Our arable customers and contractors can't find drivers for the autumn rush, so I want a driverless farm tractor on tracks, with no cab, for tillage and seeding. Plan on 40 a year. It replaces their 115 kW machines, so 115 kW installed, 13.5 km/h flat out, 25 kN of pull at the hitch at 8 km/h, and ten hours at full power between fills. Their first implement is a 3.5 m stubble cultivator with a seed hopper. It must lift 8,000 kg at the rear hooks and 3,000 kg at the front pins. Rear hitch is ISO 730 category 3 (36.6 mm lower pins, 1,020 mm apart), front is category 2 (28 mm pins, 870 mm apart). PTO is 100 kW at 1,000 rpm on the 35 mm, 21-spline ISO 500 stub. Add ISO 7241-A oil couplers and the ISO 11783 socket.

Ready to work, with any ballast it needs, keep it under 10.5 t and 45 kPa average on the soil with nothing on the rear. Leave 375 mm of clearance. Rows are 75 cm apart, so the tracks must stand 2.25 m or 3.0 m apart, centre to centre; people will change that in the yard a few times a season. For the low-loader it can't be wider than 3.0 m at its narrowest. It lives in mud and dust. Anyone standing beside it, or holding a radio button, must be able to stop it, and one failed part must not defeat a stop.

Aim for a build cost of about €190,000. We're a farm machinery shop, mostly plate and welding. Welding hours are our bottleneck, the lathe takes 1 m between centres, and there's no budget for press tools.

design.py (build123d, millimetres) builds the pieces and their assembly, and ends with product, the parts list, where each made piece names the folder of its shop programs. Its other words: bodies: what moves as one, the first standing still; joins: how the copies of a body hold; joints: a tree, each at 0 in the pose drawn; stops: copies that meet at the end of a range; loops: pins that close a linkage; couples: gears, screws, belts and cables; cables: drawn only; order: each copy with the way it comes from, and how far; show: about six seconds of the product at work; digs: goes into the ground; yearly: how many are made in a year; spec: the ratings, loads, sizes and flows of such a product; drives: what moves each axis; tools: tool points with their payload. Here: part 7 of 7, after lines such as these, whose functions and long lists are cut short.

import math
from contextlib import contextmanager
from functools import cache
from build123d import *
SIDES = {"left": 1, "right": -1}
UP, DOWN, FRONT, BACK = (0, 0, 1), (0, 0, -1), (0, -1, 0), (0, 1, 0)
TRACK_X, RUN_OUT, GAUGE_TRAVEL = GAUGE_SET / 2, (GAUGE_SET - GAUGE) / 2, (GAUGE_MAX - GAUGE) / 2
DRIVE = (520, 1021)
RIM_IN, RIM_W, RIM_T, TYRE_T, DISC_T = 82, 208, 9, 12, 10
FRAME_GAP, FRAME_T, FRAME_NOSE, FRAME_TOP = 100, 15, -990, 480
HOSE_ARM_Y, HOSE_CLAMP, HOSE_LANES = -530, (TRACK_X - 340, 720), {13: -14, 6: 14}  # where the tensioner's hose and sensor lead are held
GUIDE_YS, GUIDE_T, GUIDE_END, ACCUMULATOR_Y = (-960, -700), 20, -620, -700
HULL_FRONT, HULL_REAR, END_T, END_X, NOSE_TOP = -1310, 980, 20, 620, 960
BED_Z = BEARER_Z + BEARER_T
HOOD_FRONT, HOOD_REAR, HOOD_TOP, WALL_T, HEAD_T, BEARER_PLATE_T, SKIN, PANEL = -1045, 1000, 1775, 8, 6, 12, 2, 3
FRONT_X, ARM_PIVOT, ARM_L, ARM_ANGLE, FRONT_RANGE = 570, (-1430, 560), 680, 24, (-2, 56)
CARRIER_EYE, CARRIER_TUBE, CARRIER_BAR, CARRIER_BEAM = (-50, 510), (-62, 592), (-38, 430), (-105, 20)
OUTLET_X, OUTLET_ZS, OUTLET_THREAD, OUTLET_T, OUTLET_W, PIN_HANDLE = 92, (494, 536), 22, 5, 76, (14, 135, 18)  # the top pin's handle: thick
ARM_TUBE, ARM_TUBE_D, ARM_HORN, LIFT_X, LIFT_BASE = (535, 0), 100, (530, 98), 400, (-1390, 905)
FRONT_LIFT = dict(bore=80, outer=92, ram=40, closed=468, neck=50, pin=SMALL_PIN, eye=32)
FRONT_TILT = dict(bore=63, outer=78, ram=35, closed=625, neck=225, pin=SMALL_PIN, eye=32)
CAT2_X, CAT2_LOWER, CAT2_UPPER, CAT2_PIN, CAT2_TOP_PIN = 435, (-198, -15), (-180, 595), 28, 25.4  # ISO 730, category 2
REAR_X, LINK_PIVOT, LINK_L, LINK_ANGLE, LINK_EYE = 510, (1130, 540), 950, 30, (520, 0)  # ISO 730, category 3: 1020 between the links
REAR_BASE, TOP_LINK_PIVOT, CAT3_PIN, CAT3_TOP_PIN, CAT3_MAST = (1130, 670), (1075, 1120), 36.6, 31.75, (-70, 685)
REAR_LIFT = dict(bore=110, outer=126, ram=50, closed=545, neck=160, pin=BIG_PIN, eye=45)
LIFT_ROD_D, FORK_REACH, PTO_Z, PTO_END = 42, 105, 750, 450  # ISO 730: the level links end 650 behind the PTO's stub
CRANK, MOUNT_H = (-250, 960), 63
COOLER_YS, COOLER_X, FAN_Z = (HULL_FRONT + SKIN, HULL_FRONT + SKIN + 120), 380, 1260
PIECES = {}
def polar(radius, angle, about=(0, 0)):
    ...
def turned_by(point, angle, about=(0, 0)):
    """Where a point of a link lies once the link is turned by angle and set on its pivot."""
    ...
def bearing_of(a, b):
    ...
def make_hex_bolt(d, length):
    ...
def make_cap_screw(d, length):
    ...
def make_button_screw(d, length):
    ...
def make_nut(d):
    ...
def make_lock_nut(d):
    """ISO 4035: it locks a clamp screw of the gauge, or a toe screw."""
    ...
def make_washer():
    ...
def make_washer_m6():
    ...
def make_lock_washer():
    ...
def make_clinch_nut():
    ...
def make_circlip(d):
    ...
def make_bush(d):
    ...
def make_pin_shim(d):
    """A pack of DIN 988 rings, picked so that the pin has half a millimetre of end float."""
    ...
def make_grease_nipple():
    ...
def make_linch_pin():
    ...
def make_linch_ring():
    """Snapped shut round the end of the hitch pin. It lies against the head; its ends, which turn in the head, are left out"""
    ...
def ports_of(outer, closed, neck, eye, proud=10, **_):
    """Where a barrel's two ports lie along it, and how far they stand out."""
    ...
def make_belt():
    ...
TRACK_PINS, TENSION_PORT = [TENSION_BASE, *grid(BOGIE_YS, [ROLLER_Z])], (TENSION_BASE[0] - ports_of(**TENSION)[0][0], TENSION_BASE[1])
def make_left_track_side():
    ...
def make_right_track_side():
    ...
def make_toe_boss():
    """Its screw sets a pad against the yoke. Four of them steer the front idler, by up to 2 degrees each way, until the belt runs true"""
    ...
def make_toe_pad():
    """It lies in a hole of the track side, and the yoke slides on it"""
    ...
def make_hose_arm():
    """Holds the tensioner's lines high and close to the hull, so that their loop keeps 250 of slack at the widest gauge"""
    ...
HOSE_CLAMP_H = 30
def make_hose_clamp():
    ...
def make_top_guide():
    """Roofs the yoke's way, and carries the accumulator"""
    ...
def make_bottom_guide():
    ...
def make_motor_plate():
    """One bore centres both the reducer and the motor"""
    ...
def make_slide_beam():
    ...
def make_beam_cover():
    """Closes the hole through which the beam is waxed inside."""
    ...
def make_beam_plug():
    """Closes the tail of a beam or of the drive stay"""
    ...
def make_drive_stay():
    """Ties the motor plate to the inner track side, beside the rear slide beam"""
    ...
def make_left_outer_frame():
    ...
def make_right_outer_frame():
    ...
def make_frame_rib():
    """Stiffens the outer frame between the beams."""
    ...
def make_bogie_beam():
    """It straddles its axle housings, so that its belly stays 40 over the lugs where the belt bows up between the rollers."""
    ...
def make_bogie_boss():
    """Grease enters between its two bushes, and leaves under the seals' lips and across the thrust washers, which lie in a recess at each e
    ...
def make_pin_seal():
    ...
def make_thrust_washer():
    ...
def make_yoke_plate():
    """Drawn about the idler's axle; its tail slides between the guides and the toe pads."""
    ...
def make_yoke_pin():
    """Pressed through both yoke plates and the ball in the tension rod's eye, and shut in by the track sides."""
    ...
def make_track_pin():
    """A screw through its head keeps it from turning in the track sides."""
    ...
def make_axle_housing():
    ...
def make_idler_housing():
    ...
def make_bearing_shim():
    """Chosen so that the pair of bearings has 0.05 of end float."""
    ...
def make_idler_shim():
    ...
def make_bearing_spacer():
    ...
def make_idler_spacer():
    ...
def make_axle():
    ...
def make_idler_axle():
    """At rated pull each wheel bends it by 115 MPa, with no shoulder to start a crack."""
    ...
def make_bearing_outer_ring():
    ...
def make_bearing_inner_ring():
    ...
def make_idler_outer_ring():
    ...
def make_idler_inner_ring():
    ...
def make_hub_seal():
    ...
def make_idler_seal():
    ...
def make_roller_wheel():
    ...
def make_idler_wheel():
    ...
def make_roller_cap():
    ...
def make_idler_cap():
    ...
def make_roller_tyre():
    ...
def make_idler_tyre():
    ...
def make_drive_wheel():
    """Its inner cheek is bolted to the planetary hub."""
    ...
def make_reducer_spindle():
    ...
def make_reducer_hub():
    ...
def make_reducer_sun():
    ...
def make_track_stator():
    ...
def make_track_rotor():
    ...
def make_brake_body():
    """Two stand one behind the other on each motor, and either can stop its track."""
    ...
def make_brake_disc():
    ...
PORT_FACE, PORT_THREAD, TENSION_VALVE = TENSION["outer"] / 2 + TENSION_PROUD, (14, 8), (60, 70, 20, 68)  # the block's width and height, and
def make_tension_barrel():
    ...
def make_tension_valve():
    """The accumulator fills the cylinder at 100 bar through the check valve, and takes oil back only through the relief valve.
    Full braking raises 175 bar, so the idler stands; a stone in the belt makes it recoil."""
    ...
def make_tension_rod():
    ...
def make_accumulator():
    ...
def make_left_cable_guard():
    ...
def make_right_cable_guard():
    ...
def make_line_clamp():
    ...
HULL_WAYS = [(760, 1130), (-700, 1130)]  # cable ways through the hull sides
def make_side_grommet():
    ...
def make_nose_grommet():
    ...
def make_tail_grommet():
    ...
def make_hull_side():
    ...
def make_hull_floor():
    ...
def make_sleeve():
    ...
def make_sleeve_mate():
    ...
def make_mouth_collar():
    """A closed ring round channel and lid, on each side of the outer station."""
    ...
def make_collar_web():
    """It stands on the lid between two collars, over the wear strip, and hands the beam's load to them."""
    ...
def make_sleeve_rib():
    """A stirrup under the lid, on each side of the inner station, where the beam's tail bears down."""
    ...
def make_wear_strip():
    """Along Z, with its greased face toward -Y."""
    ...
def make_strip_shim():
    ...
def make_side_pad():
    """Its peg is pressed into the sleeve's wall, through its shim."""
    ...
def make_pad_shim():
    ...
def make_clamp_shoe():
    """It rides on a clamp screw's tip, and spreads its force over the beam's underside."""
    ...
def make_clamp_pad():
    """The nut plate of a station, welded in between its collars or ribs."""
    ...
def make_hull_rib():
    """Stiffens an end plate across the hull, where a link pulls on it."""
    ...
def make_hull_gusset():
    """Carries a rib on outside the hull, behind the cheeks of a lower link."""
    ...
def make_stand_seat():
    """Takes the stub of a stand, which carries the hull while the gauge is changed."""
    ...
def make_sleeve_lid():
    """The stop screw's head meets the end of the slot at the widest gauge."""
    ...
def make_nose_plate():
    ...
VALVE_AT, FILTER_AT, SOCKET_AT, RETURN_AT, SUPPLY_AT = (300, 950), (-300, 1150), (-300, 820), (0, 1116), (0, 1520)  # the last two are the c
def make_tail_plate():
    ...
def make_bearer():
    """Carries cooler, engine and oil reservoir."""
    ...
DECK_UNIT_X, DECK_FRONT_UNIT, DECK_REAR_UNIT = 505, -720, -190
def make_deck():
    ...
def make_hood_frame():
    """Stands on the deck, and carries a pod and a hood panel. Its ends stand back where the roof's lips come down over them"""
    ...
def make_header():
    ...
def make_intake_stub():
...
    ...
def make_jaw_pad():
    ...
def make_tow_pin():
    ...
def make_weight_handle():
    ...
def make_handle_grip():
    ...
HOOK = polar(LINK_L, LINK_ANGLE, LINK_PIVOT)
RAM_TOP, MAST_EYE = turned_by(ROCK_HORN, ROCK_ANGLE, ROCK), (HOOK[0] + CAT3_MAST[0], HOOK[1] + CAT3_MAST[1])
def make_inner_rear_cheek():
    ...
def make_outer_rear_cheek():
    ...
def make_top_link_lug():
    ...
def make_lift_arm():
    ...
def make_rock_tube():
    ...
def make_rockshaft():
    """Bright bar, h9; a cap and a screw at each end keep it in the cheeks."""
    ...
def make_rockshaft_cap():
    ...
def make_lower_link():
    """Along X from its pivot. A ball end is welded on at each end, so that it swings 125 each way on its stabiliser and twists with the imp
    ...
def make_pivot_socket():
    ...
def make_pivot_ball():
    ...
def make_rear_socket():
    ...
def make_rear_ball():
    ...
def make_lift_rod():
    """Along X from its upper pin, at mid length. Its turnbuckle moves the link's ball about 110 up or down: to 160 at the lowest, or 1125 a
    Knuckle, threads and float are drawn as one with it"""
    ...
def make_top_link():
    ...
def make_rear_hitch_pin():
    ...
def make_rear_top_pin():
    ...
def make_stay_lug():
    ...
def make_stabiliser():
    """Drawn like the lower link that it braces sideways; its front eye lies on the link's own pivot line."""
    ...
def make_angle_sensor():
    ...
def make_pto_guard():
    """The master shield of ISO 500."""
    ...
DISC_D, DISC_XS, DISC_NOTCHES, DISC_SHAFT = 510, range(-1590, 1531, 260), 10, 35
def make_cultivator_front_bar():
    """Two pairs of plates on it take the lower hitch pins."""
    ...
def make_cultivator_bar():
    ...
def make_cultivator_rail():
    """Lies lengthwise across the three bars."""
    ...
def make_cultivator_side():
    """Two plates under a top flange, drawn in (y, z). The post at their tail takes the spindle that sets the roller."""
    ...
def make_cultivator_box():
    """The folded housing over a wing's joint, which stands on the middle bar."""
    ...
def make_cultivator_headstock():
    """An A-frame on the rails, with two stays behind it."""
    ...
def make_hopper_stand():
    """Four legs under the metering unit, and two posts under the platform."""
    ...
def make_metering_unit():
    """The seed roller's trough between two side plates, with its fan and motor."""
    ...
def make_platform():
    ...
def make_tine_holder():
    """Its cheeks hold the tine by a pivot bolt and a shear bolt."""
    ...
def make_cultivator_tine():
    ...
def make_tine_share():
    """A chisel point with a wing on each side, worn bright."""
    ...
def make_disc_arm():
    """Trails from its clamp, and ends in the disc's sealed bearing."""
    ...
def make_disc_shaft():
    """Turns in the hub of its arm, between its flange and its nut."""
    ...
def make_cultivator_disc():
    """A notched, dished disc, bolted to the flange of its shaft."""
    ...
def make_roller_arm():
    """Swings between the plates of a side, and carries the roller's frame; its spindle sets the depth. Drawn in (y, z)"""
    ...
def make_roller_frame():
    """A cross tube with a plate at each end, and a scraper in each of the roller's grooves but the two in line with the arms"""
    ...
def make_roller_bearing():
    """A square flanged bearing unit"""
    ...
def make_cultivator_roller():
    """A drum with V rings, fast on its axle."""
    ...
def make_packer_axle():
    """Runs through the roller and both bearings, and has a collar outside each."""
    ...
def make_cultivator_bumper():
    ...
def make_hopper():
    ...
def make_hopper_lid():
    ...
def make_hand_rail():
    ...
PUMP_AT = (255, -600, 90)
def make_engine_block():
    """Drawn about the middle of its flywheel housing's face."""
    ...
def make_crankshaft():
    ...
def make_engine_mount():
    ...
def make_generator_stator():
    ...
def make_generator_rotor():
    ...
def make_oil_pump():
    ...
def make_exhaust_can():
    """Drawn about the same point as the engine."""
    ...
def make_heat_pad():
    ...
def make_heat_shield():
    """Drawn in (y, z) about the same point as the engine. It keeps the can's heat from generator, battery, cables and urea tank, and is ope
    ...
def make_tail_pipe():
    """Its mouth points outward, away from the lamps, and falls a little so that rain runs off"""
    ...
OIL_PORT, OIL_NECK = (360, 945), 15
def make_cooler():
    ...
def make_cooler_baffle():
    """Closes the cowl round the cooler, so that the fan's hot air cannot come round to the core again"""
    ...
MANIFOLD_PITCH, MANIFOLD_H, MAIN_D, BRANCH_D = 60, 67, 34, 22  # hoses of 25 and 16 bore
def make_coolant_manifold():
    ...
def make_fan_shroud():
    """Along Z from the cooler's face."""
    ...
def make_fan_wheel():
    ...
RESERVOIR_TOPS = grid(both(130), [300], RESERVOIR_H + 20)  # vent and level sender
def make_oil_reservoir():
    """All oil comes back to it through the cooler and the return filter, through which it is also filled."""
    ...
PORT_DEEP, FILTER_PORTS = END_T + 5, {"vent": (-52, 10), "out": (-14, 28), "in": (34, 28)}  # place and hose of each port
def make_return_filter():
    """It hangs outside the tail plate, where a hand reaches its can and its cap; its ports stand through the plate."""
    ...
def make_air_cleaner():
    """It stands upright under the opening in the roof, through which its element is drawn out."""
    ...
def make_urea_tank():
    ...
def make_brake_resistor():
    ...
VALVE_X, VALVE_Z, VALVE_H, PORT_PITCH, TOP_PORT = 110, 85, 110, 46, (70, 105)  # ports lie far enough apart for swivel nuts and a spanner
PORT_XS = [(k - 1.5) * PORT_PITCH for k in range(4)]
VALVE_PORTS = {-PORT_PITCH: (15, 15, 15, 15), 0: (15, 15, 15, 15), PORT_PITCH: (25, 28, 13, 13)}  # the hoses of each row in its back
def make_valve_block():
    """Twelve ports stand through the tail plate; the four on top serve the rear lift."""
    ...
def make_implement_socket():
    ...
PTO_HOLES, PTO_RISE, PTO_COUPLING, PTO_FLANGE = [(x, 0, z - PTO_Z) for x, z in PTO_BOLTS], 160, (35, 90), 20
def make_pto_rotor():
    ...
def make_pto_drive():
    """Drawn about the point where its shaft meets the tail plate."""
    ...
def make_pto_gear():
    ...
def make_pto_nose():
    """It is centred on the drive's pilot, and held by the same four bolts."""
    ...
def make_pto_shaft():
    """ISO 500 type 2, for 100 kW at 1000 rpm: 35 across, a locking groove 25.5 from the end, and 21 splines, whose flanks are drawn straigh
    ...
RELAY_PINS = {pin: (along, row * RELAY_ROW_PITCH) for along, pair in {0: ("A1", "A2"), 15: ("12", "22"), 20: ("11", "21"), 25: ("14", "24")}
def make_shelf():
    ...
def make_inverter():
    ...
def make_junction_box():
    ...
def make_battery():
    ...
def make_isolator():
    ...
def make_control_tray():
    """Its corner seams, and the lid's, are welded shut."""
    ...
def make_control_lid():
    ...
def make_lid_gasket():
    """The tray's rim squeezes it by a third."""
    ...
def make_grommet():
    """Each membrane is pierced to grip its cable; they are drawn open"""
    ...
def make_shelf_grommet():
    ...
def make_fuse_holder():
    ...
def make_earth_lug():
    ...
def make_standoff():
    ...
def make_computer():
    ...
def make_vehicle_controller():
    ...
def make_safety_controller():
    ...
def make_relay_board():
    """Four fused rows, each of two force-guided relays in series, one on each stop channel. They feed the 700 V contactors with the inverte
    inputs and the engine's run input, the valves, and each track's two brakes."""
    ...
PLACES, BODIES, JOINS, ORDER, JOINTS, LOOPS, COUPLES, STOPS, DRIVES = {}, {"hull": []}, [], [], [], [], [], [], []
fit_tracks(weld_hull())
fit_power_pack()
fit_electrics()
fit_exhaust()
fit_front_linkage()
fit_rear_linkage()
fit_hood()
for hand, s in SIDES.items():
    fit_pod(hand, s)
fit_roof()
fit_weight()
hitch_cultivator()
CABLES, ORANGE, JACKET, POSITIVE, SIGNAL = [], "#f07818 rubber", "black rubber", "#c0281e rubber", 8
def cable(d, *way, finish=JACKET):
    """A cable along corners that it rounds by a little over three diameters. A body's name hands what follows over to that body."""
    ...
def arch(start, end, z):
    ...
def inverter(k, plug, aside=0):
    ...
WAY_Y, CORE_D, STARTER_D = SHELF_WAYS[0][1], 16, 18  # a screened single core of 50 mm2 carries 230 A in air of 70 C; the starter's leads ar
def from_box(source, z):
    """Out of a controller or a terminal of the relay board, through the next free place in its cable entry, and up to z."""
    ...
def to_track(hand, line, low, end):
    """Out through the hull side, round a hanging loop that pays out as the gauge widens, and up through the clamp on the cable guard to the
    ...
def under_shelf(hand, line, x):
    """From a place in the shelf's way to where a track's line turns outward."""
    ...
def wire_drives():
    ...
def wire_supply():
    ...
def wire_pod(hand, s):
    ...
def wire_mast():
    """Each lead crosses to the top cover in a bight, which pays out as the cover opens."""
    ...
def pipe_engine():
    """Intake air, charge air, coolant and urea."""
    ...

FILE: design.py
def pipe_electrics():
    """The coolant loop of the electrics, in the order of its flow: a main, four branches side by side, each an inverter and its machine, and a main through the brake resistor."""
    cooler, high, low, pto_z = COOLER_YS[1], SUPPLY_AT[1], RETURN_AT[1], PTO_Z + PTO_RISE + 137
    supply = lambda k, y: [(k * MANIFOLD_PITCH, HOOD_REAR - WALL_T - MANIFOLD_H, high), (k * MANIFOLD_PITCH, y, high)]
    back = lambda k, y: [(k * MANIFOLD_PITCH, y, low), (k * MANIFOLD_PITCH, HULL_REAR - MANIFOLD_H, low)]
    cable(MAIN_D, (-355, cooler, 1040), (-355, 200, 1040), (-360, 500, 1100), (0, WAY_Y, 1100), *supply(0, WAY_Y)[::-1])
    for hand, other, s, outer, inner in (("left", "right", 1, 3, 2), ("right", "left", -1, 0, 1)):
        for port, inlet, y in ((2, inverter(outer, f"water {other}"), 855), (1, inverter(inner, f"water {hand}"), 830)):
            cable(BRANCH_D, *supply(s * port, y), (*inlet[:2], high), inlet)
        down, way = under_shelf(hand, "coolant in", 290), to_track(hand, "coolant in", 600, DRIVE[1] - 45)
        cable(BRANCH_D, *arch(inverter(outer, f"water {hand}"), down[0], 1522), down[1], *way, (way[-1][0], DRIVE[0] + 132.5, way[-1][2]))
        way = to_track(hand, "coolant out", 600, DRIVE[1] + 45)
        cable(BRANCH_D, *back(2 * s, way[0][1])[::-1], (s * 300, *way[0][1:]), *way, (way[-1][0], DRIVE[0] + 132.5, way[-1][2]))
    cable(BRANCH_D, *arch(inverter(2, "water right"), (MANIFOLD_PITCH, WAY_Y, pto_z), 1455))
    cable(BRANCH_D, (MANIFOLD_PITCH, 790, pto_z), *back(1, 790))
    jacket = lambda s: [(s * 150, 45, 1160), (s * 150, 45, CRANK[1] + 125)]
    cable(BRANCH_D, *arch(inverter(1, "water left"), (-MANIFOLD_PITCH, WAY_Y, 1160), 1455), (-MANIFOLD_PITCH, 440, 1160), *jacket(1))
    cable(BRANCH_D, *jacket(-1)[::-1], (-165, 300, 1175), (-125, WAY_Y, 1160), *back(-1, 790))
    resistor = lambda y: [(DECK_UNIT_X - 182, DECK_FRONT_UNIT + y, 1295), (DECK_UNIT_X - 75, DECK_FRONT_UNIT + y, 1295)]
    cable(MAIN_D, *back(0, 740)[::-1], (130, 620, 1140), (130, 490, 1140), (310, 440, 1140), (310, -300, 1140), *resistor(160))
    cable(MAIN_D, *resistor(-160)[::-1], (resistor(0)[0][0], -1010, 1295), (360, -1110, 1295), (360, cooler, 1295))


def hose_up():
    def port(row, k):
        """A port in the valve block's back: its hose, and where that starts."""
        return VALVE_PORTS[row * PORT_PITCH][k], (VALVE_AT[0] + PORT_XS[k], TAIL_Y - PORT_DEEP, VALVE_AT[1] + row * PORT_PITCH)

    def fitting(sizes, x, base, eye, k):
        """A port of a cylinder, and the corner before it."""
        along, high = ports_of(**sizes)
        at = polar(along[k], bearing_of(base, eye), base)
        return [(x - math.copysign(high + out, x), *at) for out in (50, 0)]

    for hand, s in reversed(SIDES.items()):
        for lane, (x, z) in enumerate(((275, 802), (300, 802), (290, 835), (312, 835))):
            (d, (a, b, c)), k, y = port(min(s, 0), lane), lane % 2, 700 if s > 0 else 730 + 25 * lane
            down = [d, (a, b, c), (a, y, c), *([(a, y, 720), (-x, y, 720)] if s < 0 else []), (s * x, 520, z)]  # the right side's cross under the PTO's motor
            if lane < 2:
                end = fitting(FRONT_LIFT, s * LIFT_X, LIFT_BASE, on_arm(ARM_HORN), 1 - k)
                cable(*down, (s * x, -1350, z), (s * x, -1590 + 130 * k, z - 130 + 35 * k), f"{hand} front lift barrel", *end)
            else:
                end, y = fitting(FRONT_TILT, s * FRONT_X, TILT_BASE, on_carrier(CARRIER_EYE), k), -1520 - 40 * k
                cable(*down, (s * x, y, z), (s * x, y, 950), (end[0][0], y, 950), f"{hand} tilt barrel", *end)
    turn = bearing_of(TILT_BASE, on_carrier(CARRIER_EYE))
    for hand, s in SIDES.items():  # front outlets: behind the carrier's bar, and in a loop to the tilt cylinder's block
        for lane, z in enumerate(OUTLET_ZS):
            (tail, z), (y, low), x = on_carrier((OUTLET_Y - OUTLET_T + OUTLET_TAIL, z)), on_carrier((5 + 20 * lane, CARRIER_BAR[1] - 20 + 30 * lane)), s * (490 - 20 * lane)
            cock = turned_by((TILT_VALVE_AT + 20 - 40 * lane, -FRONT_TILT["outer"] / 2 - TILT_VALVE[2] / 2), turn, TILT_BASE)
            cable(13, "front carrier", (s * OUTLET_X, tail, z), (s * OUTLET_X, y, z), (s * OUTLET_X, y, low), (x, y, low), (x, y + 110, low - 70), f"{hand} tilt barrel", (x, cock[0] - 70, cock[1] - 130), (x, *cock), (s * (FRONT_X - TILT_VALVE[1] / 2), *cock))
    for hand, s in reversed(SIDES.items()):  # tensioners: hose and pressure sensor share a loop
        x, way_y, top, (d, (a, b, c)) = s * TRACK_X, HULL_WAYS[1][0], FRAME_TOP + GUIDE_T, port(1, 3 if s > 0 else 2)
        hose = [d, (a, b, c), *([(a, 400, c)] if s > 0 else [(a, 112, c), (-315, 112, c), (-315, -50, 1125)]), (s * 370, -200, 1120)]
        for lane, (d, *start), end in ((0, hose, (x - s * 22, top + 18)), (1, [6, *from_box("vehicle", 1455), (s * 100, 85, 1455), (s * 100, 85, 1195), (s * 345, 85, 1195), (s * 345, 0, 1150)], (x - s * 60, top + 100))):
            y, z, low, rise = way_y - 25 * lane, start[-1][2], 440 - 15 * lane, s * (HOSE_CLAMP[0] - 65 - 15 * lane)
            held = HOSE_ARM_Y - (DISC_T + HOSE_CLAMP_H) / 2, HOSE_CLAMP[1] + HOSE_LANES[d]
            cable(d, *start, (start[-1][0], y, z), (s * 480, y, z), (s * 480, y, low), f"{hand} track", (rise, held[0], low), (rise, *held), (s * (HOSE_CLAMP[0] + 60 + 15 * lane), *held), (x - s * 110, ACCUMULATOR_Y, end[1]), (end[0], ACCUMULATOR_Y, end[1]))
        (y, z), (wide, _, near, far) = TENSION_PORT, TENSION_VALVE
        lane = x + s * (PORT_FACE + (near + far) / 2)
        cable(10, f"{hand} track", (x + s * 22, ACCUMULATOR_Y, top + 18), (lane, ACCUMULATOR_Y, top + 18), (lane, y - 130, z + 15), (lane, y - wide / 2, z + 15))
    pump, vent = Vector(PUMP_AT) + (0, *CRANK), Vector(RESERVOIR_TOPS[0]) + (0, 0, BED_Z)
    at_filter = lambda name, y: [(FILTER_AT[0] + FILTER_PORTS[name][0], along, FILTER_AT[1]) for along in (TAIL_Y - PORT_DEEP, y)]
    cable(42, (228, 155, 865), (228, -60, 865), (pump.X, -300, 865), (pump.X, pump.Y + 80, 865), pump + (0, 80, -52))
    d, (a, b, c) = port(1, 0)
    cable(d, (a, b, c), (a, 800, c), (280, 680, pump.Z), (280, -520, pump.Z), pump + (0, 240, 0), pump + (0, 160, 0))
    d, (a, b, c) = port(1, 1)
    (x, z), neck, inlet = OIL_PORT, COOLER_YS[1] + OIL_NECK, at_filter("in", 870)[::-1]
    cable(d, (a, b, c), (a, 560, c), (x, 400, z), (x, neck, z))
    cable(d, (-x, neck, z), (-x, 400, z), (-x, 560, 900), (inlet[0][0], 720, 900), (*inlet[0][:2], 900), *inlet)
    cable(d, *at_filter("out", 880), (-314, 860, 960), (-215, 600, 960), (-215, 445, 960))
    cable(10, *at_filter("vent", 920), (-352, 850, 1190), (-140, 720, 1200), (vent.X, vent.Y, 1200), vent)
    for hand, s in reversed(SIDES.items()):
        for k in (0, 1):
            start, end = (VALVE_AT[0] + PORT_XS[k + 1 + s], TAIL_Y + TOP_PORT[0], VALVE_AT[1] + TOP_PORT[1]), fitting(REAR_LIFT, s * REAR_X, REAR_BASE, RAM_TOP, k)
            z = 1228 + 22 * k if s < 0 else 1190 - 60 * k
            across = [(-150 - 30 * k, start[1], z)] if s < 0 else []
            cable(19, start, (*start[:2], z), *across, (s * (315 + 35 * k), 1320 + 10 * k, z - 40 * (s < 0)), f"{hand} rear lift barrel", (s * (315 + 35 * k), 1320 + 10 * k, end[0][2]), *end)


pin_y, pin_z = on_carrier(CAT2_UPPER)

cable(8, "front carrier", (TOWER_GRIP / 2 + 36, pin_y - PIN_HANDLE[0] / 2, pin_z - 60), (72, pin_y - 60, pin_z - 90), (60, pin_y - 160, pin_z - 200), (-20, pin_y - 175, pin_z - 225), (-100, pin_y - 150, pin_z - 180),
      (-100, pin_y - 55, pin_z - 100), (-TOWER_GRIP / 2, pin_y - 55, pin_z - 100), finish="#c9c9c4 rubber")  # the top pin's lanyard
wire_drives()
wire_supply()
for hand, s in SIDES.items():
    wire_pod(hand, s)
wire_mast()
pipe_engine()
pipe_electrics()
hose_up()


if __name__ == "__main__":
    assembly = Compound(children=[
        *[place * make_hull_side() for place in PLACES["Hull side"]],  # Hull side
        *[place * make_sleeve() for place in PLACES["Sleeve"]],  # Sleeve
        *[place * make_sleeve_mate() for place in PLACES["Sleeve mate"]],  # Sleeve mate
        *[place * make_sleeve_lid() for place in PLACES["Sleeve lid"]],  # Sleeve lid
        *[place * make_sleeve_rib() for place in PLACES["Sleeve rib"]],  # Sleeve rib
        *[place * make_clamp_pad() for place in PLACES["Clamp pad"]],  # Clamp pad
        *[place * make_hull_floor() for place in PLACES["Hull floor"]],  # Hull floor
        *[place * make_mouth_collar() for place in PLACES["Mouth collar"]],  # Mouth collar
        *[place * make_collar_web() for place in PLACES["Collar web"]],  # Collar web
        *[place * make_bearer() for place in PLACES["Bearer"]],  # Bearer
        *[place * make_hull_rib() for place in PLACES["Hull rib"]],  # Hull rib
        *[place * make_nose_plate() for place in PLACES["Nose plate"]],  # Nose plate
        *[place * make_tail_plate() for place in PLACES["Tail plate"]],  # Tail plate
        *[place * make_hull_gusset() for place in PLACES["Hull gusset"]],  # Hull gusset
        *[place * make_stand_seat() for place in PLACES["Stand seat"]],  # Stand seat
        *[place * make_front_cheek() for place in PLACES["Front cheek"]],  # Front cheek
        *[place * make_lift_lug() for place in PLACES["Lift lug"]],  # Lift lug
        *[place * make_inner_rear_cheek() for place in PLACES["Inner rear cheek"]],  # Inner rear cheek
        *[place * make_stay_lug() for place in PLACES["Stay lug"]],  # Stay lug
        *[place * make_outer_rear_cheek() for place in PLACES["Outer rear cheek"]],  # Outer rear cheek
        *[place * make_top_link_lug() for place in PLACES["Top link lug"]],  # Top link lug
        *[place * make_deck() for place in PLACES["Deck"]],  # Deck
        *[place * make_hood_frame() for place in PLACES["Hood frame"]],  # Hood frame
        *[place * make_header() for place in PLACES["Header"]],  # Header
        *[place * make_intake_stub() for place in PLACES["Intake stub"]],  # Intake stub
        *[place * make_hood_end() for place in PLACES["Hood end"]],  # Hood end
        *[place * make_side_grommet() for place in PLACES["Side grommet"]],  # Side grommet
        *[place * make_nose_grommet() for place in PLACES["Nose grommet"]],  # Nose grommet
        *[place * make_tail_grommet() for place in PLACES["Tail grommet"]],  # Tail grommet
        *[place * make_side_pad() for place in PLACES["Side pad"]],  # Side pad
        *[place * make_pad_shim() for place in PLACES["Pad shim"]],  # Pad shim
        *[place * make_wear_strip() for place in PLACES["Wear strip"]],  # Wear strip
        *[place * make_strip_shim() for place in PLACES["Strip shim"]],  # Strip shim
        *[place * make_hex_bolt(8, 30) for place in PLACES["Hex bolt M8x30"]],  # Hex bolt M8x30
        *[place * make_lock_nut(20) for place in PLACES["Lock nut M20"]],  # Lock nut M20
        *[place * make_hex_bolt(20, 55) for place in PLACES["Hex bolt M20x55"]],  # Hex bolt M20x55
        *[place * make_clamp_shoe() for place in PLACES["Clamp shoe"]],  # Clamp shoe
        *[place * make_left_track_side() for place in PLACES["Left track side"]],  # Left track side
        *[place * make_right_track_side() for place in PLACES["Right track side"]],  # Right track side
        *[place * make_top_guide() for place in PLACES["Top guide"]],  # Top guide
        *[place * make_bottom_guide() for place in PLACES["Bottom guide"]],  # Bottom guide
        *[place * make_idler_housing() for place in PLACES["Idler housing"]],  # Idler housing
        *[place * make_toe_boss() for place in PLACES["Toe boss"]],  # Toe boss
        *[place * make_hose_arm() for place in PLACES["Hose arm"]],  # Hose arm
        *[place * make_drive_stay() for place in PLACES["Drive stay"]],  # Drive stay
        *[place * make_motor_plate() for place in PLACES["Motor plate"]],  # Motor plate
        *[place * make_slide_beam() for place in PLACES["Slide beam"]],  # Slide beam
        *[place * make_left_outer_frame() for place in PLACES["Left outer frame"]],  # Left outer frame
        *[place * make_right_outer_frame() for place in PLACES["Right outer frame"]],  # Right outer frame
        *[place * make_beam_plug() for place in PLACES["Beam plug"]],  # Beam plug
        *[place * make_frame_rib() for place in PLACES["Frame rib"]],  # Frame rib
        *[place * make_beam_cover() for place in PLACES["Beam cover"]],  # Beam cover
        *[place * make_hex_bolt(12, 25) for place in PLACES["Hex bolt M12x25"]],  # Hex bolt M12x25
        *[place * make_idler_axle() for place in PLACES["Idler axle"]],  # Idler axle
        *[place * make_idler_outer_ring() for place in PLACES["Idler outer ring"]],  # Idler outer ring
        *[place * make_idler_inner_ring() for place in PLACES["Idler inner ring"]],  # Idler inner ring
        *[place * make_idler_seal() for place in PLACES["Idler seal"]],  # Idler seal
        *[place * make_idler_spacer() for place in PLACES["Idler spacer"]],  # Idler spacer
        *[place * make_idler_shim() for place in PLACES["Idler shim"]],  # Idler shim
        *[place * make_toe_pad() for place in PLACES["Toe pad"]],  # Toe pad
        *[place * make_yoke_plate() for place in PLACES["Yoke plate"]],  # Yoke plate
        *[place * make_tension_barrel() for place in PLACES["Tension barrel"]],  # Tension barrel
        *[place * make_tension_rod() for place in PLACES["Tension rod"]],  # Tension rod
        *[place * make_yoke_pin() for place in PLACES["Yoke pin"]],  # Yoke pin
        *[place * make_track_pin() for place in PLACES["Track pin"]],  # Track pin
        *[place * make_grease_nipple() for place in PLACES["Grease nipple"]],  # Grease nipple
        *[place * make_pin_shim(40) for place in PLACES["Pin shim 40"]],  # Pin shim 40
        *[place * make_circlip(40) for place in PLACES["Circlip 40"]],  # Circlip 40
        *[place * make_hex_bolt(8, 20) for place in PLACES["Hex bolt M8x20"]],  # Hex bolt M8x20
        *[place * make_tension_valve() for place in PLACES["Tension valve"]],  # Tension valve
        *[place * make_lock_nut(16) for place in PLACES["Lock nut M16"]],  # Lock nut M16
        *[place * make_hex_bolt(16, 35) for place in PLACES["Hex bolt M16x35"]],  # Hex bolt M16x35
        *[place * make_hose_clamp() for place in PLACES["Hose clamp"]],  # Hose clamp
        *[place * make_hex_bolt(6, 40) for place in PLACES["Hex bolt M6x40"]],  # Hex bolt M6x40
        *[place * make_accumulator() for place in PLACES["Accumulator"]],  # Accumulator
        *[place * make_bogie_beam() for place in PLACES["Bogie beam"]],  # Bogie beam
        *[place * make_bogie_boss() for place in PLACES["Bogie boss"]],  # Bogie boss
        *[place * make_axle_housing() for place in PLACES["Axle housing"]],  # Axle housing
        *[place * make_bush(40) for place in PLACES["Bush 40"]],  # Bush 40
        *[place * make_pin_seal() for place in PLACES["Pin seal"]],  # Pin seal
        *[place * make_thrust_washer() for place in PLACES["Thrust washer"]],  # Thrust washer
        *[place * make_axle() for place in PLACES["Axle"]],  # Axle
        *[place * make_bearing_outer_ring() for place in PLACES["Bearing outer ring"]],  # Bearing outer ring
        *[place * make_bearing_inner_ring() for place in PLACES["Bearing inner ring"]],  # Bearing inner ring
        *[place * make_hub_seal() for place in PLACES["Hub seal"]],  # Hub seal
        *[place * make_bearing_spacer() for place in PLACES["Bearing spacer"]],  # Bearing spacer
        *[place * make_bearing_shim() for place in PLACES["Bearing shim"]],  # Bearing shim
        *[place * make_reducer_spindle() for place in PLACES["Reducer spindle"]],  # Reducer spindle
        *[place * make_reducer_hub() for place in PLACES["Reducer hub"]],  # Reducer hub
        *[place * make_reducer_sun() for place in PLACES["Reducer sun"]],  # Reducer sun
        *[place * make_hex_bolt(16, 65) for place in PLACES["Hex bolt M16x65"]],  # Hex bolt M16x65
        *[place * make_drive_wheel() for place in PLACES["Drive wheel"]],  # Drive wheel
        *[place * make_hex_bolt(20, 50) for place in PLACES["Hex bolt M20x50"]],  # Hex bolt M20x50
        *[place * make_track_stator() for place in PLACES["Track stator"]],  # Track stator
        *[place * make_track_rotor() for place in PLACES["Track rotor"]],  # Track rotor
        *[place * make_cap_screw(12, 35) for place in PLACES["Cap screw M12x35"]],  # Cap screw M12x35
        *[place * make_brake_body() for place in PLACES["Brake body"]],  # Brake body
        *[place * make_brake_disc() for place in PLACES["Brake disc"]],  # Brake disc
        *[place * make_cap_screw(8, 120) for place in PLACES["Cap screw M8x120"]],  # Cap screw M8x120
        *[place * make_roller_wheel() for place in PLACES["Roller wheel"]],  # Roller wheel
        *[place * make_roller_tyre() for place in PLACES["Roller tyre"]],  # Roller tyre
        *[place * make_roller_cap() for place in PLACES["Roller cap"]],  # Roller cap
        *[place * make_idler_cap() for place in PLACES["Idler cap"]],  # Idler cap
        *[place * make_lock_washer() for place in PLACES["Lock washer"]],  # Lock washer
        *[place * make_hex_bolt(16, 45) for place in PLACES["Hex bolt M16x45"]],  # Hex bolt M16x45
        *[place * make_idler_wheel() for place in PLACES["Idler wheel"]],  # Idler wheel
        *[place * make_idler_tyre() for place in PLACES["Idler tyre"]],  # Idler tyre
        *[place * make_belt() for place in PLACES["Belt"]],  # Belt
        *[place * make_left_cable_guard() for place in PLACES["Left cable guard"]],  # Left cable guard
        *[place * make_cap_screw(12, 25) for place in PLACES["Cap screw M12x25"]],  # Cap screw M12x25
        *[place * make_line_clamp() for place in PLACES["Line clamp"]],  # Line clamp
        *[place * make_button_screw(6, 12) for place in PLACES["Button screw M6x12"]],  # Button screw M6x12
        *[place * make_cap_screw(20, 30) for place in PLACES["Cap screw M20x30"]],  # Cap screw M20x30
        *[place * make_right_cable_guard() for place in PLACES["Right cable guard"]],  # Right cable guard
        *[place * make_pto_drive() for place in PLACES["Pto drive"]],  # Pto drive
        *[place * make_pto_gear() for place in PLACES["Pto gear"]],  # Pto gear
        *[place * make_pto_rotor() for place in PLACES["Pto rotor"]],  # Pto rotor
        *[place * make_pto_nose() for place in PLACES["Pto nose"]],  # Pto nose
        *[place * make_pto_shaft() for place in PLACES["Pto shaft"]],  # Pto shaft
        *[place * make_pto_guard() for place in PLACES["Pto guard"]],  # Pto guard
        *[place * make_hex_bolt(10, 20) for place in PLACES["Hex bolt M10x20"]],  # Hex bolt M10x20
        *[place * make_valve_block() for place in PLACES["Valve block"]],  # Valve block
        *[place * make_hex_bolt(10, 25) for place in PLACES["Hex bolt M10x25"]],  # Hex bolt M10x25
        *[place * make_return_filter() for place in PLACES["Return filter"]],  # Return filter
        *[place * make_implement_socket() for place in PLACES["Implement socket"]],  # Implement socket
        *[place * make_cap_screw(8, 20) for place in PLACES["Cap screw M8x20"]],  # Cap screw M8x20
        *[place * make_coolant_manifold() for place in PLACES["Coolant manifold"]],  # Coolant manifold
        *[place * make_oil_reservoir() for place in PLACES["Oil reservoir"]],  # Oil reservoir
        *[place * make_hex_bolt(12, 20) for place in PLACES["Hex bolt M12x20"]],  # Hex bolt M12x20
        *[place * make_earth_lug() for place in PLACES["Earth lug"]],  # Earth lug
        *[place * make_hex_bolt(12, 16) for place in PLACES["Hex bolt M12x16"]],  # Hex bolt M12x16
        *[place * make_cooler() for place in PLACES["Cooler"]],  # Cooler
        *[place * make_cooler_baffle() for place in PLACES["Cooler baffle"]],  # Cooler baffle
        *[place * make_button_screw(8, 12) for place in PLACES["Button screw M8x12"]],  # Button screw M8x12
        *[place * make_fan_shroud() for place in PLACES["Fan shroud"]],  # Fan shroud
        *[place * make_fan_wheel() for place in PLACES["Fan wheel"]],  # Fan wheel
        *[place * make_engine_mount() for place in PLACES["Engine mount"]],  # Engine mount
        *[place * make_engine_block() for place in PLACES["Engine block"]],  # Engine block
        *[place * make_crankshaft() for place in PLACES["Crankshaft"]],  # Crankshaft
        *[place * make_oil_pump() for place in PLACES["Oil pump"]],  # Oil pump
        *[place * make_hex_bolt(12, 35) for place in PLACES["Hex bolt M12x35"]],  # Hex bolt M12x35
        *[place * make_generator_stator() for place in PLACES["Generator stator"]],  # Generator stator
        *[place * make_generator_rotor() for place in PLACES["Generator rotor"]],  # Generator rotor
        *[place * make_cap_screw(10, 35) for place in PLACES["Cap screw M10x35"]],  # Cap screw M10x35
        *[place * make_hex_bolt(12, 30) for place in PLACES["Hex bolt M12x30"]],  # Hex bolt M12x30
        *[place * make_brake_resistor() for place in PLACES["Brake resistor"]],  # Brake resistor
        *[place * make_hex_bolt(8, 16) for place in PLACES["Hex bolt M8x16"]],  # Hex bolt M8x16
        *[place * make_air_cleaner() for place in PLACES["Air cleaner"]],  # Air cleaner
        *[place * make_urea_tank() for place in PLACES["Urea tank"]],  # Urea tank
        *[place * make_shelf() for place in PLACES["Shelf"]],  # Shelf
        *[place * make_shelf_grommet() for place in PLACES["Shelf grommet"]],  # Shelf grommet
        *[place * make_inverter() for place in PLACES["Inverter"]],  # Inverter
        *[place * make_junction_box() for place in PLACES["Junction box"]],  # Junction box
        *[place * make_battery() for place in PLACES["Battery"]],  # Battery
        *[place * make_cap_screw(8, 14) for place in PLACES["Cap screw M8x14"]],  # Cap screw M8x14
        *[place * make_control_tray() for place in PLACES["Control tray"]],  # Control tray
        *[place * make_standoff() for place in PLACES["Standoff"]],  # Standoff
        *[place * make_clinch_nut() for place in PLACES["Clinch nut"]],  # Clinch nut
        *[place * make_grommet() for place in PLACES["Grommet"]],  # Grommet
        *[place * make_relay_board() for place in PLACES["Relay board"]],  # Relay board
        *[place * make_cap_screw(3, 8) for place in PLACES["Cap screw M3x8"]],  # Cap screw M3x8
        *[place * make_computer() for place in PLACES["Computer"]],  # Computer
        *[place * make_vehicle_controller() for place in PLACES["Vehicle controller"]],  # Vehicle controller
        *[place * make_safety_controller() for place in PLACES["Safety controller"]],  # Safety controller
        *[place * make_cap_screw(5, 16) for place in PLACES["Cap screw M5x16"]],  # Cap screw M5x16
        *[place * make_control_lid() for place in PLACES["Control lid"]],  # Control lid
        *[place * make_lid_gasket() for place in PLACES["Lid gasket"]],  # Lid gasket
        *[place * make_button_screw(6, 10) for place in PLACES["Button screw M6x10"]],  # Button screw M6x10
        *[place * make_isolator() for place in PLACES["Isolator"]],  # Isolator
        *[place * make_switch_nut() for place in PLACES["Switch nut"]],  # Switch nut
        *[place * make_sounder() for place in PLACES["Sounder"]],  # Sounder
        *[place * make_stop_switch() for place in PLACES["Stop switch"]],  # Stop switch
        *[place * make_stop_head() for place in PLACES["Stop head"]],  # Stop head
        *[place * make_fuse_holder() for place in PLACES["Fuse holder"]],  # Fuse holder
        *[place * make_cap_screw(5, 14) for place in PLACES["Cap screw M5x14"]],  # Cap screw M5x14
        *[place * make_heat_pad() for place in PLACES["Heat pad"]],  # Heat pad
        *[place * make_exhaust_can() for place in PLACES["Exhaust can"]],  # Exhaust can
        *[place * make_tail_pipe() for place in PLACES["Tail pipe"]],  # Tail pipe
        *[place * make_heat_shield() for place in PLACES["Heat shield"]],  # Heat shield
        *[place * make_hex_bolt(10, 35) for place in PLACES["Hex bolt M10x35"]],  # Hex bolt M10x35
        *[place * make_arm_tube() for place in PLACES["Arm tube"]],  # Arm tube
        *[place * make_arm_horn() for place in PLACES["Arm horn"]],  # Arm horn
        *[place * make_front_arm() for place in PLACES["Front arm"]],  # Front arm
        *[place * make_angle_sensor() for place in PLACES["Angle sensor"]],  # Angle sensor
        *[place * make_link_pin() for place in PLACES["Link pin"]],  # Link pin
        *[place * make_front_lift_barrel() for place in PLACES["Front lift barrel"]],  # Front lift barrel
        *[place * make_front_lift_rod() for place in PLACES["Front lift rod"]],  # Front lift rod
        *[place * make_cylinder_pin() for place in PLACES["Cylinder pin"]],  # Cylinder pin
        *[place * make_pin_shim(30) for place in PLACES["Pin shim 30"]],  # Pin shim 30
        *[place * make_circlip(30) for place in PLACES["Circlip 30"]],  # Circlip 30
        *[place * make_carrier_beam() for place in PLACES["Carrier beam"]],  # Carrier beam
        *[place * make_carrier_bar() for place in PLACES["Carrier bar"]],  # Carrier bar
        *[place * make_carrier_tube() for place in PLACES["Carrier tube"]],  # Carrier tube
        *[place * make_top_lug() for place in PLACES["Top lug"]],  # Top lug
        *[place * make_hitch_lug() for place in PLACES["Hitch lug"]],  # Hitch lug
        *[place * make_front_socket() for place in PLACES["Front socket"]],  # Front socket
        *[place * make_front_ball() for place in PLACES["Front ball"]],  # Front ball
        *[place * make_inner_upright() for place in PLACES["Inner upright"]],  # Inner upright
        *[place * make_upright_web() for place in PLACES["Upright web"]],  # Upright web
        *[place * make_tube_collar() for place in PLACES["Tube collar"]],  # Tube collar
        *[place * make_carrier_gusset() for place in PLACES["Carrier gusset"]],  # Carrier gusset
        *[place * make_outlet_bracket() for place in PLACES["Outlet bracket"]],  # Outlet bracket
        *[place * make_front_outlet() for place in PLACES["Front outlet"]],  # Front outlet
        *[place * make_outlet_nut() for place in PLACES["Outlet nut"]],  # Outlet nut
        *[place * make_outer_upright() for place in PLACES["Outer upright"]],  # Outer upright
        *[place * make_front_top_socket() for place in PLACES["Front top socket"]],  # Front top socket
        *[place * make_front_top_ball() for place in PLACES["Front top ball"]],  # Front top ball
        *[place * make_tilt_barrel() for place in PLACES["Tilt barrel"]],  # Tilt barrel
        *[place * make_tilt_rod() for place in PLACES["Tilt rod"]],  # Tilt rod
        *[place * make_tilt_valve() for place in PLACES["Tilt valve"]],  # Tilt valve
        *[place * make_rock_tube() for place in PLACES["Rock tube"]],  # Rock tube
        *[place * make_lift_arm() for place in PLACES["Lift arm"]],  # Lift arm
        *[place * make_bush(60) for place in PLACES["Bush 60"]],  # Bush 60
        *[place * make_rockshaft() for place in PLACES["Rockshaft"]],  # Rockshaft
        *[place * make_rockshaft_cap() for place in PLACES["Rockshaft cap"]],  # Rockshaft cap
        *[place * make_hex_bolt(16, 40) for place in PLACES["Hex bolt M16x40"]],  # Hex bolt M16x40
        *[place * make_rear_lift_barrel() for place in PLACES["Rear lift barrel"]],  # Rear lift barrel
        *[place * make_rear_lift_rod() for place in PLACES["Rear lift rod"]],  # Rear lift rod
        *[place * make_lower_link() for place in PLACES["Lower link"]],  # Lower link
        *[place * make_pivot_socket() for place in PLACES["Pivot socket"]],  # Pivot socket
        *[place * make_pivot_ball() for place in PLACES["Pivot ball"]],  # Pivot ball
        *[place * make_rear_socket() for place in PLACES["Rear socket"]],  # Rear socket
        *[place * make_rear_ball() for place in PLACES["Rear ball"]],  # Rear ball
        *[place * make_lift_rod() for place in PLACES["Lift rod"]],  # Lift rod
        *[place * make_stabiliser() for place in PLACES["Stabiliser"]],  # Stabiliser
        *[place * make_top_link() for place in PLACES["Top link"]],  # Top link
        *[place * make_rear_top_pin() for place in PLACES["Rear top pin"]],  # Rear top pin
        *[place * make_linch_pin() for place in PLACES["Linch pin"]],  # Linch pin
        *[place * make_linch_ring() for place in PLACES["Linch ring"]],  # Linch ring
        *[place * make_intake_screen() for place in PLACES["Intake screen"]],  # Intake screen
        *[place * make_left_cowl_cheek() for place in PLACES["Left cowl cheek"]],  # Left cowl cheek
        *[place * make_right_cowl_cheek() for place in PLACES["Right cowl cheek"]],  # Right cowl cheek
        *[place * make_exhaust_panel() for place in PLACES["Exhaust panel"]],  # Exhaust panel
        *[place * make_hood_panel() for place in PLACES["Hood panel"]],  # Hood panel
        *[place * make_left_pod_tub() for place in PLACES["Left pod tub"]],  # Left pod tub
        *[place * make_tank_stop() for place in PLACES["Tank stop"]],  # Tank stop
        *[place * make_tank_rib() for place in PLACES["Tank rib"]],  # Tank rib
        *[place * make_pod_grommet() for place in PLACES["Pod grommet"]],  # Pod grommet
        *[place * make_distributor() for place in PLACES["Distributor"]],  # Distributor
        *[place * make_nut(8) for place in PLACES["Nut M8"]],  # Nut M8
        *[place * make_left_pod_skirt() for place in PLACES["Left pod skirt"]],  # Left pod skirt
        *[place * make_left_pod_shell() for place in PLACES["Left pod shell"]],  # Left pod shell
        *[place * make_inner_ledge() for place in PLACES["Inner ledge"]],  # Inner ledge
        *[place * make_front_ledge() for place in PLACES["Front ledge"]],  # Front ledge
        *[place * make_cheek_ledge() for place in PLACES["Cheek ledge"]],  # Cheek ledge
        *[place * make_side_ledge() for place in PLACES["Side ledge"]],  # Side ledge
        *[place * make_eave_ledge() for place in PLACES["Eave ledge"]],  # Eave ledge
        *[place * make_tail_ledge() for place in PLACES["Tail ledge"]],  # Tail ledge
        *[place * make_rivet_nut() for place in PLACES["Rivet nut"]],  # Rivet nut
        *[place * make_stop_receiver() for place in PLACES["Stop receiver"]],  # Stop receiver
        *[place * make_left_lamp_mask() for place in PLACES["Left lamp mask"]],  # Left lamp mask
        *[place * make_left_keypad() for place in PLACES["Left keypad"]],  # Left keypad
        *[place * make_left_cheek_cup() for place in PLACES["Left cheek cup"]],  # Left cheek cup
        *[place * make_headlamp() for place in PLACES["Headlamp"]],  # Headlamp
        *[place * make_washer() for place in PLACES["Washer"]],  # Washer
        *[place * make_left_brow_cup() for place in PLACES["Left brow cup"]],  # Left brow cup
        *[place * make_left_eye_cup() for place in PLACES["Left eye cup"]],  # Left eye cup
        *[place * make_radar() for place in PLACES["Radar"]],  # Radar
        *[place * make_push_button() for place in PLACES["Push button"]],  # Push button
        *[place * make_tank_pad() for place in PLACES["Tank pad"]],  # Tank pad
        *[place * make_fuel_tank() for place in PLACES["Fuel tank"]],  # Fuel tank
        *[place * make_pickup_seal() for place in PLACES["Pickup seal"]],  # Pickup seal
        *[place * make_fuel_pickup() for place in PLACES["Fuel pickup"]],  # Fuel pickup
        *[place * make_tank_strap() for place in PLACES["Tank strap"]],  # Tank strap
        *[place * make_button_screw(8, 20) for place in PLACES["Button screw M8x20"]],  # Button screw M8x20
        *[place * make_left_pod_roof() for place in PLACES["Left pod roof"]],  # Left pod roof
        *[place * make_left_pod_brow() for place in PLACES["Left pod brow"]],  # Left pod brow
        *[place * make_left_roof_gasket() for place in PLACES["Left roof gasket"]],  # Left roof gasket
        *[place * make_neck_grommet() for place in PLACES["Neck grommet"]],  # Neck grommet
        *[place * make_satellite_antenna() for place in PLACES["Satellite antenna"]],  # Satellite antenna
        *[place * make_brow_plug() for place in PLACES["Brow plug"]],  # Brow plug
        *[place * make_aerial() for place in PLACES["Aerial"]],  # Aerial
        *[place * make_nut(12) for place in PLACES["Nut M12"]],  # Nut M12
        *[place * make_button_screw(6, 20) for place in PLACES["Button screw M6x20"]],  # Button screw M6x20
        *[place * make_cap_seal() for place in PLACES["Cap seal"]],  # Cap seal
        *[place * make_tank_cap() for place in PLACES["Tank cap"]],  # Tank cap
        *[place * make_right_pod_tub() for place in PLACES["Right pod tub"]],  # Right pod tub
        *[place * make_right_pod_skirt() for place in PLACES["Right pod skirt"]],  # Right pod skirt
        *[place * make_right_pod_shell() for place in PLACES["Right pod shell"]],  # Right pod shell
        *[place * make_fuel_valve() for place in PLACES["Fuel valve"]],  # Fuel valve
        *[place * make_right_lamp_mask() for place in PLACES["Right lamp mask"]],  # Right lamp mask
        *[place * make_right_keypad() for place in PLACES["Right keypad"]],  # Right keypad
        *[place * make_service_flap() for place in PLACES["Service flap"]],  # Service flap
        *[place * make_right_cheek_cup() for place in PLACES["Right cheek cup"]],  # Right cheek cup
        *[place * make_right_brow_cup() for place in PLACES["Right brow cup"]],  # Right brow cup
        *[place * make_right_eye_cup() for place in PLACES["Right eye cup"]],  # Right eye cup
        *[place * make_right_pod_roof() for place in PLACES["Right pod roof"]],  # Right pod roof
        *[place * make_right_pod_brow() for place in PLACES["Right pod brow"]],  # Right pod brow
        *[place * make_right_roof_gasket() for place in PLACES["Right roof gasket"]],  # Right roof gasket
        *[place * make_hood_roof() for place in PLACES["Hood roof"]],  # Hood roof
        *[place * make_strut_lug() for place in PLACES["Strut lug"]],  # Strut lug
        *[place * make_cover_stop() for place in PLACES["Cover stop"]],  # Cover stop
        *[place * make_strut_tube() for place in PLACES["Strut tube"]],  # Strut tube
        *[place * make_strut_rod() for place in PLACES["Strut rod"]],  # Strut rod
        *[place * make_shoulder_screw() for place in PLACES["Shoulder screw"]],  # Shoulder screw
        *[place * make_top_cover() for place in PLACES["Top cover"]],  # Top cover
        *[place * make_light_strip() for place in PLACES["Light strip"]],  # Light strip
        *[place * make_button_screw(8, 16) for place in PLACES["Button screw M8x16"]],  # Button screw M8x16
        *[place * make_mast_foot() for place in PLACES["Mast foot"]],  # Mast foot
        *[place * make_mast() for place in PLACES["Mast"]],  # Mast
        *[place * make_mast_head() for place in PLACES["Mast head"]],  # Mast head
        *[place * make_camera_post() for place in PLACES["Camera post"]],  # Camera post
        *[place * make_post_head() for place in PLACES["Post head"]],  # Post head
        *[place * make_lidar() for place in PLACES["Lidar"]],  # Lidar
        *[place * make_hex_bolt(6, 14) for place in PLACES["Hex bolt M6x14"]],  # Hex bolt M6x14
        *[place * make_camera() for place in PLACES["Camera"]],  # Camera
        *[place * make_cap_screw(5, 10) for place in PLACES["Cap screw M5x10"]],  # Cap screw M5x10
        *[place * make_hex_bolt(8, 25) for place in PLACES["Hex bolt M8x25"]],  # Hex bolt M8x25
        *[place * make_mast_grommet() for place in PLACES["Mast grommet"]],  # Mast grommet
        *[place * make_hinge_pin() for place in PLACES["Hinge pin"]],  # Hinge pin
        *[place * make_hinge_socket() for place in PLACES["Hinge socket"]],  # Hinge socket
        *[place * make_modem_aerial() for place in PLACES["Modem aerial"]],  # Modem aerial
        *[place * make_latch_body() for place in PLACES["Latch body"]],  # Latch body
        *[place * make_latch_shaft() for place in PLACES["Latch shaft"]],  # Latch shaft
        *[place * make_latch_tongue() for place in PLACES["Latch tongue"]],  # Latch tongue

        *[place * make_washer_m6() for place in PLACES["Washer M6"]],  # Washer M6
        *[place * make_hex_bolt(6, 10) for place in PLACES["Hex bolt M6x10"]],  # Hex bolt M6x10
        *[place * make_hex_bolt(8, 12) for place in PLACES["Hex bolt M8x12"]],  # Hex bolt M8x12
        *[place * make_weight_floor() for place in PLACES["Weight floor"]],  # Weight floor
        *[place * make_weight_bow() for place in PLACES["Weight bow"]],  # Weight bow
        *[place * make_weight_back() for place in PLACES["Weight back"]],  # Weight back
        *[place * make_weight_flank() for place in PLACES["Weight flank"]],  # Weight flank
        *[place * make_weight_lug() for place in PLACES["Weight lug"]],  # Weight lug
        *[place * make_tow_jaw() for place in PLACES["Tow jaw"]],  # Tow jaw
        *[place * make_jaw_side() for place in PLACES["Jaw side"]],  # Jaw side
        *[place * make_jaw_pad() for place in PLACES["Jaw pad"]],  # Jaw pad
        *[place * make_weight_tower() for place in PLACES["Weight tower"]],  # Weight tower
        *[place * make_lifting_eye() for place in PLACES["Lifting eye"]],  # Lifting eye
        *[place * make_weight_fill() for place in PLACES["Weight fill"]],  # Weight fill
        *[place * make_weight_lid() for place in PLACES["Weight lid"]],  # Weight lid
        *[place * make_weight_handle() for place in PLACES["Weight handle"]],  # Weight handle
        *[place * make_handle_grip() for place in PLACES["Handle grip"]],  # Handle grip
        *[place * make_tow_pin() for place in PLACES["Tow pin"]],  # Tow pin
        *[place * make_front_hitch_pin() for place in PLACES["Front hitch pin"]],  # Front hitch pin
        *[place * make_front_top_pin() for place in PLACES["Front top pin"]],  # Front top pin
        *[place * make_tower_pin() for place in PLACES["Tower pin"]],  # Tower pin
        *[place * make_cultivator_headstock() for place in PLACES["Cultivator headstock"]],  # Cultivator headstock
        *[place * make_cultivator_front_bar() for place in PLACES["Cultivator front bar"]],  # Cultivator front bar
        *[place * make_cultivator_bar() for place in PLACES["Cultivator bar"]],  # Cultivator bar
        *[place * make_cultivator_rail() for place in PLACES["Cultivator rail"]],  # Cultivator rail
        *[place * make_cultivator_side() for place in PLACES["Cultivator side"]],  # Cultivator side
        *[place * make_cultivator_box() for place in PLACES["Cultivator box"]],  # Cultivator box
        *[place * make_hopper_stand() for place in PLACES["Hopper stand"]],  # Hopper stand
        *[place * make_metering_unit() for place in PLACES["Metering unit"]],  # Metering unit
        *[place * make_platform() for place in PLACES["Platform"]],  # Platform
        *[place * make_roller_arm() for place in PLACES["Roller arm"]],  # Roller arm
        *[place * make_roller_frame() for place in PLACES["Roller frame"]],  # Roller frame
        *[place * make_roller_bearing() for place in PLACES["Roller bearing"]],  # Roller bearing
        *[place * make_cultivator_roller() for place in PLACES["Cultivator roller"]],  # Cultivator roller
        *[place * make_packer_axle() for place in PLACES["Packer axle"]],  # Packer axle
        *[place * make_hopper() for place in PLACES["Hopper"]],  # Hopper
        *[place * make_hopper_lid() for place in PLACES["Hopper lid"]],  # Hopper lid
        *[place * make_hand_rail() for place in PLACES["Hand rail"]],  # Hand rail
        *[place * make_cultivator_bumper() for place in PLACES["Cultivator bumper"]],  # Cultivator bumper
        *[place * make_cultivator_disc() for place in PLACES["Cultivator disc"]],  # Cultivator disc
        *[place * make_disc_shaft() for place in PLACES["Disc shaft"]],  # Disc shaft
        *[place * make_cultivator_tine() for place in PLACES["Cultivator tine"]],  # Cultivator tine
        *[place * make_tine_holder() for place in PLACES["Tine holder"]],  # Tine holder
        *[place * make_tine_share() for place in PLACES["Tine share"]],  # Tine share
        *[place * make_disc_arm() for place in PLACES["Disc arm"]],  # Disc arm
        *[place * make_rear_hitch_pin() for place in PLACES["Rear hitch pin"]],  # Rear hitch pin
    ])

REAR_LOAD, FRONT_LOAD = 8000, 3000  # kg at the hitch pins
WORKING, WIDE = -48, 200
product = {
    "name": "AgBot autonomous tracked tractor",
    "yearly": 40,

    "pieces": PIECES, "bodies": BODIES, "joins": JOINS, "joints": JOINTS, "loops": LOOPS, "couples": COUPLES, "stops": STOPS, "drives": DRIVES, "order": ORDER,
    # 700 V, 170 A: the generator, through inverter 2 as rectifier, feeds the junction box (contactors, fuses, precharge). Orange cables run from there to
    #   inverters 1 and 4 (track motors, 80 A rated, 170 A peak), inverter 3 (PTO motor, 145 A, 210 A peak), the fan's own driver (5 A) and the brake resistor (43 A).
    #   Generator and PTO have single cores of 50 mm2, three for the phases and two for the link; each track has two of 25 mm2 and a motor cable of 4 x 25 mm2.
    #   Their screens bond each unit to the hull. Each resolver has a black cable to its inverter; one CAN and torque-off cable runs along all four inverters.
    # 12 V, 200 A: alternator and battery feed the isolator. From there an unfused lead of 95 mm2 goes to the starter (770 A cranking, 1200 A at break-away), and
    #   another to the fuse box with its main fuse of 200 A. From there each of these has a cable and a fuse of its own: relay board (19 A, fuse 25),
    #   safety controller (10 A, 15), vehicle controller (5 A, 15), computer with lidar and cameras (6 A, 10), engine controller (15 A, 25),
    #   coolant pump (13 A, 20), urea pump and heater (10 A, 15), and the implement socket (fuses of 60 and 25 A, each behind a relay).
    #   The hull is the return: two straps join it to the engine, which stands on rubber and takes the battery's negative lead.
    #   Computer: a powered Ethernet cable each to the lidar and the two cameras; a coaxial lead to the modem's aerial on the hood; CAN to each controller.
    #   Vehicle controller: the low side of each valve coil (2 A, three at a time) and from there the rear angle sensor; CAN to implement socket, engine controller,
    #   inverters and safety controller; front angle sensor; both tension pressure sensors; oil and fuel senders; the fuel changeover valve; light strips.
    #   Safety controller: each pod's distributor (a stop switch at the front and one at the tail, on two channels, start and reset buttons, two lamps, and a radar that stops the tractor on both channels),
    #   two stop switches and the sounder over the rear hitch, satellite antennas, the remote stop's receiver with its aerial, and a cable for each channel
    #   to the relay board. It sounds before the engine, the tracks or the PTO start, and stops the tractor if the computer reports an obstacle or falls silent.
    #   Relay board: four fused rows of two force-guided relays in series, one on each channel. Row 1 (2 A) feeds the contactors' coils, the inverters' torque-off
    #   inputs and the engine's run input; row 2 (6 A) is the only supply of the valve coils; rows 3 and 4 (5 A each) lift the two brakes of one track each, and close only
    #   when row 1 is in and the motors hold torque. A stop drops all four: the 700 V is cut, the diesel and its oil pump stop, the unloader opens, the
    #   load-holding valves shut, and suppressors of 24 V let the brakes' springs bite in about 60 ms. The safety controller reads the relays' NC contacts back,
    #   and starts again only if all have dropped and a reset button is pressed.
    # Oil, 210 bar, 85 l/min: reservoir, pump, valve block, a pair of hoses to each lift and tilt cylinder, one to each tensioner's accumulator and valve,
    #   a pair from each tilt cylinder's cock to two front outlets, and back through the cooler's oil section and the return filter.
    # Air: from outside through the header, cleaner and turbo in a bore of 100; charge cooler and inlet manifold in a bore of 65. Urea: tank to injector.
    # Diesel: feed and return of one tank at a time reach the engine through the changeover valve, which the controller turns by the two senders.
    # Coolant: engine and cooler; and a second loop of 48 l/min from the cooler's pump to four branches of 12 l/min, each an inverter and its motor or the generator,
    #   and back through the brake resistor. It warms by 5 K at full load and by 15 K while braking. Hoses, like cables, are drawn without their end fittings and clips
    "cables": CABLES,
    "tools": [{"on": "Rear socket-1", "at": [0, *HOOK], "payload_kg": REAR_LOAD}, {"on": "Carrier beam-1", "at": [0, *on_carrier(CAT2_LOWER)], "payload_kg": FRONT_LOAD}],
    "digs": [f"{piece}-{k + 1}" for piece in ("Cultivator tine", "Tine share", "Cultivator disc", "Cultivator roller") for k in range(len(PLACES.get(piece, [])))],
    "show": [
        {"light": True, "move": {"crankshaft": 720, "fan": 720, "left gauge": WIDE, "right gauge": WIDE, "left tensioner": -20, "right tensioner": -20}, "seconds": 1},
        {"move": {"left tensioner": 0, "right tensioner": 0, "front lift": 25, "left tilt stroke": 30, "rear lift": WORKING}, "seconds": 1.3},
        {"move": {"left drive": 540, "right drive": 540, "pto": 1440, "crankshaft": 2880, "fan": 2880, "packer": 620, **{f"disc {k + 1}": 650 for k in range(len(DISC_XS))}}, "seconds": 2, "steady": True},
        {"move": {"rear lift": 0, "front lift": 0, "left tilt stroke": 0, "left drive": 720, "right drive": 720}, "seconds": 1.2},
        {"move": {"left gauge": 0, "right gauge": 0}, "seconds": 0.8},
    ],
    "spec": {"grams": 9_600_000, "volts": 700, "watts": 115_000,
             "hot": {"Tail pipe-1": 400, "Exhaust can-1": 200, "Engine block-1": 105, "Brake resistor-1": 90, "Urea tank-1": 45},
             "loads": [{"on": f"{piece}-{k}", "newtons": kg * 9.81 / 2, "way": list(DOWN), "at": [s * x, *at]}
                       for piece, kg, x, at in (("Rear socket", REAR_LOAD, REAR_X, HOOK), ("Hitch lug", FRONT_LOAD, CAT2_X, on_carrier(CAT2_LOWER))) for k, s in ((1, 1), (2, -1))]},
}
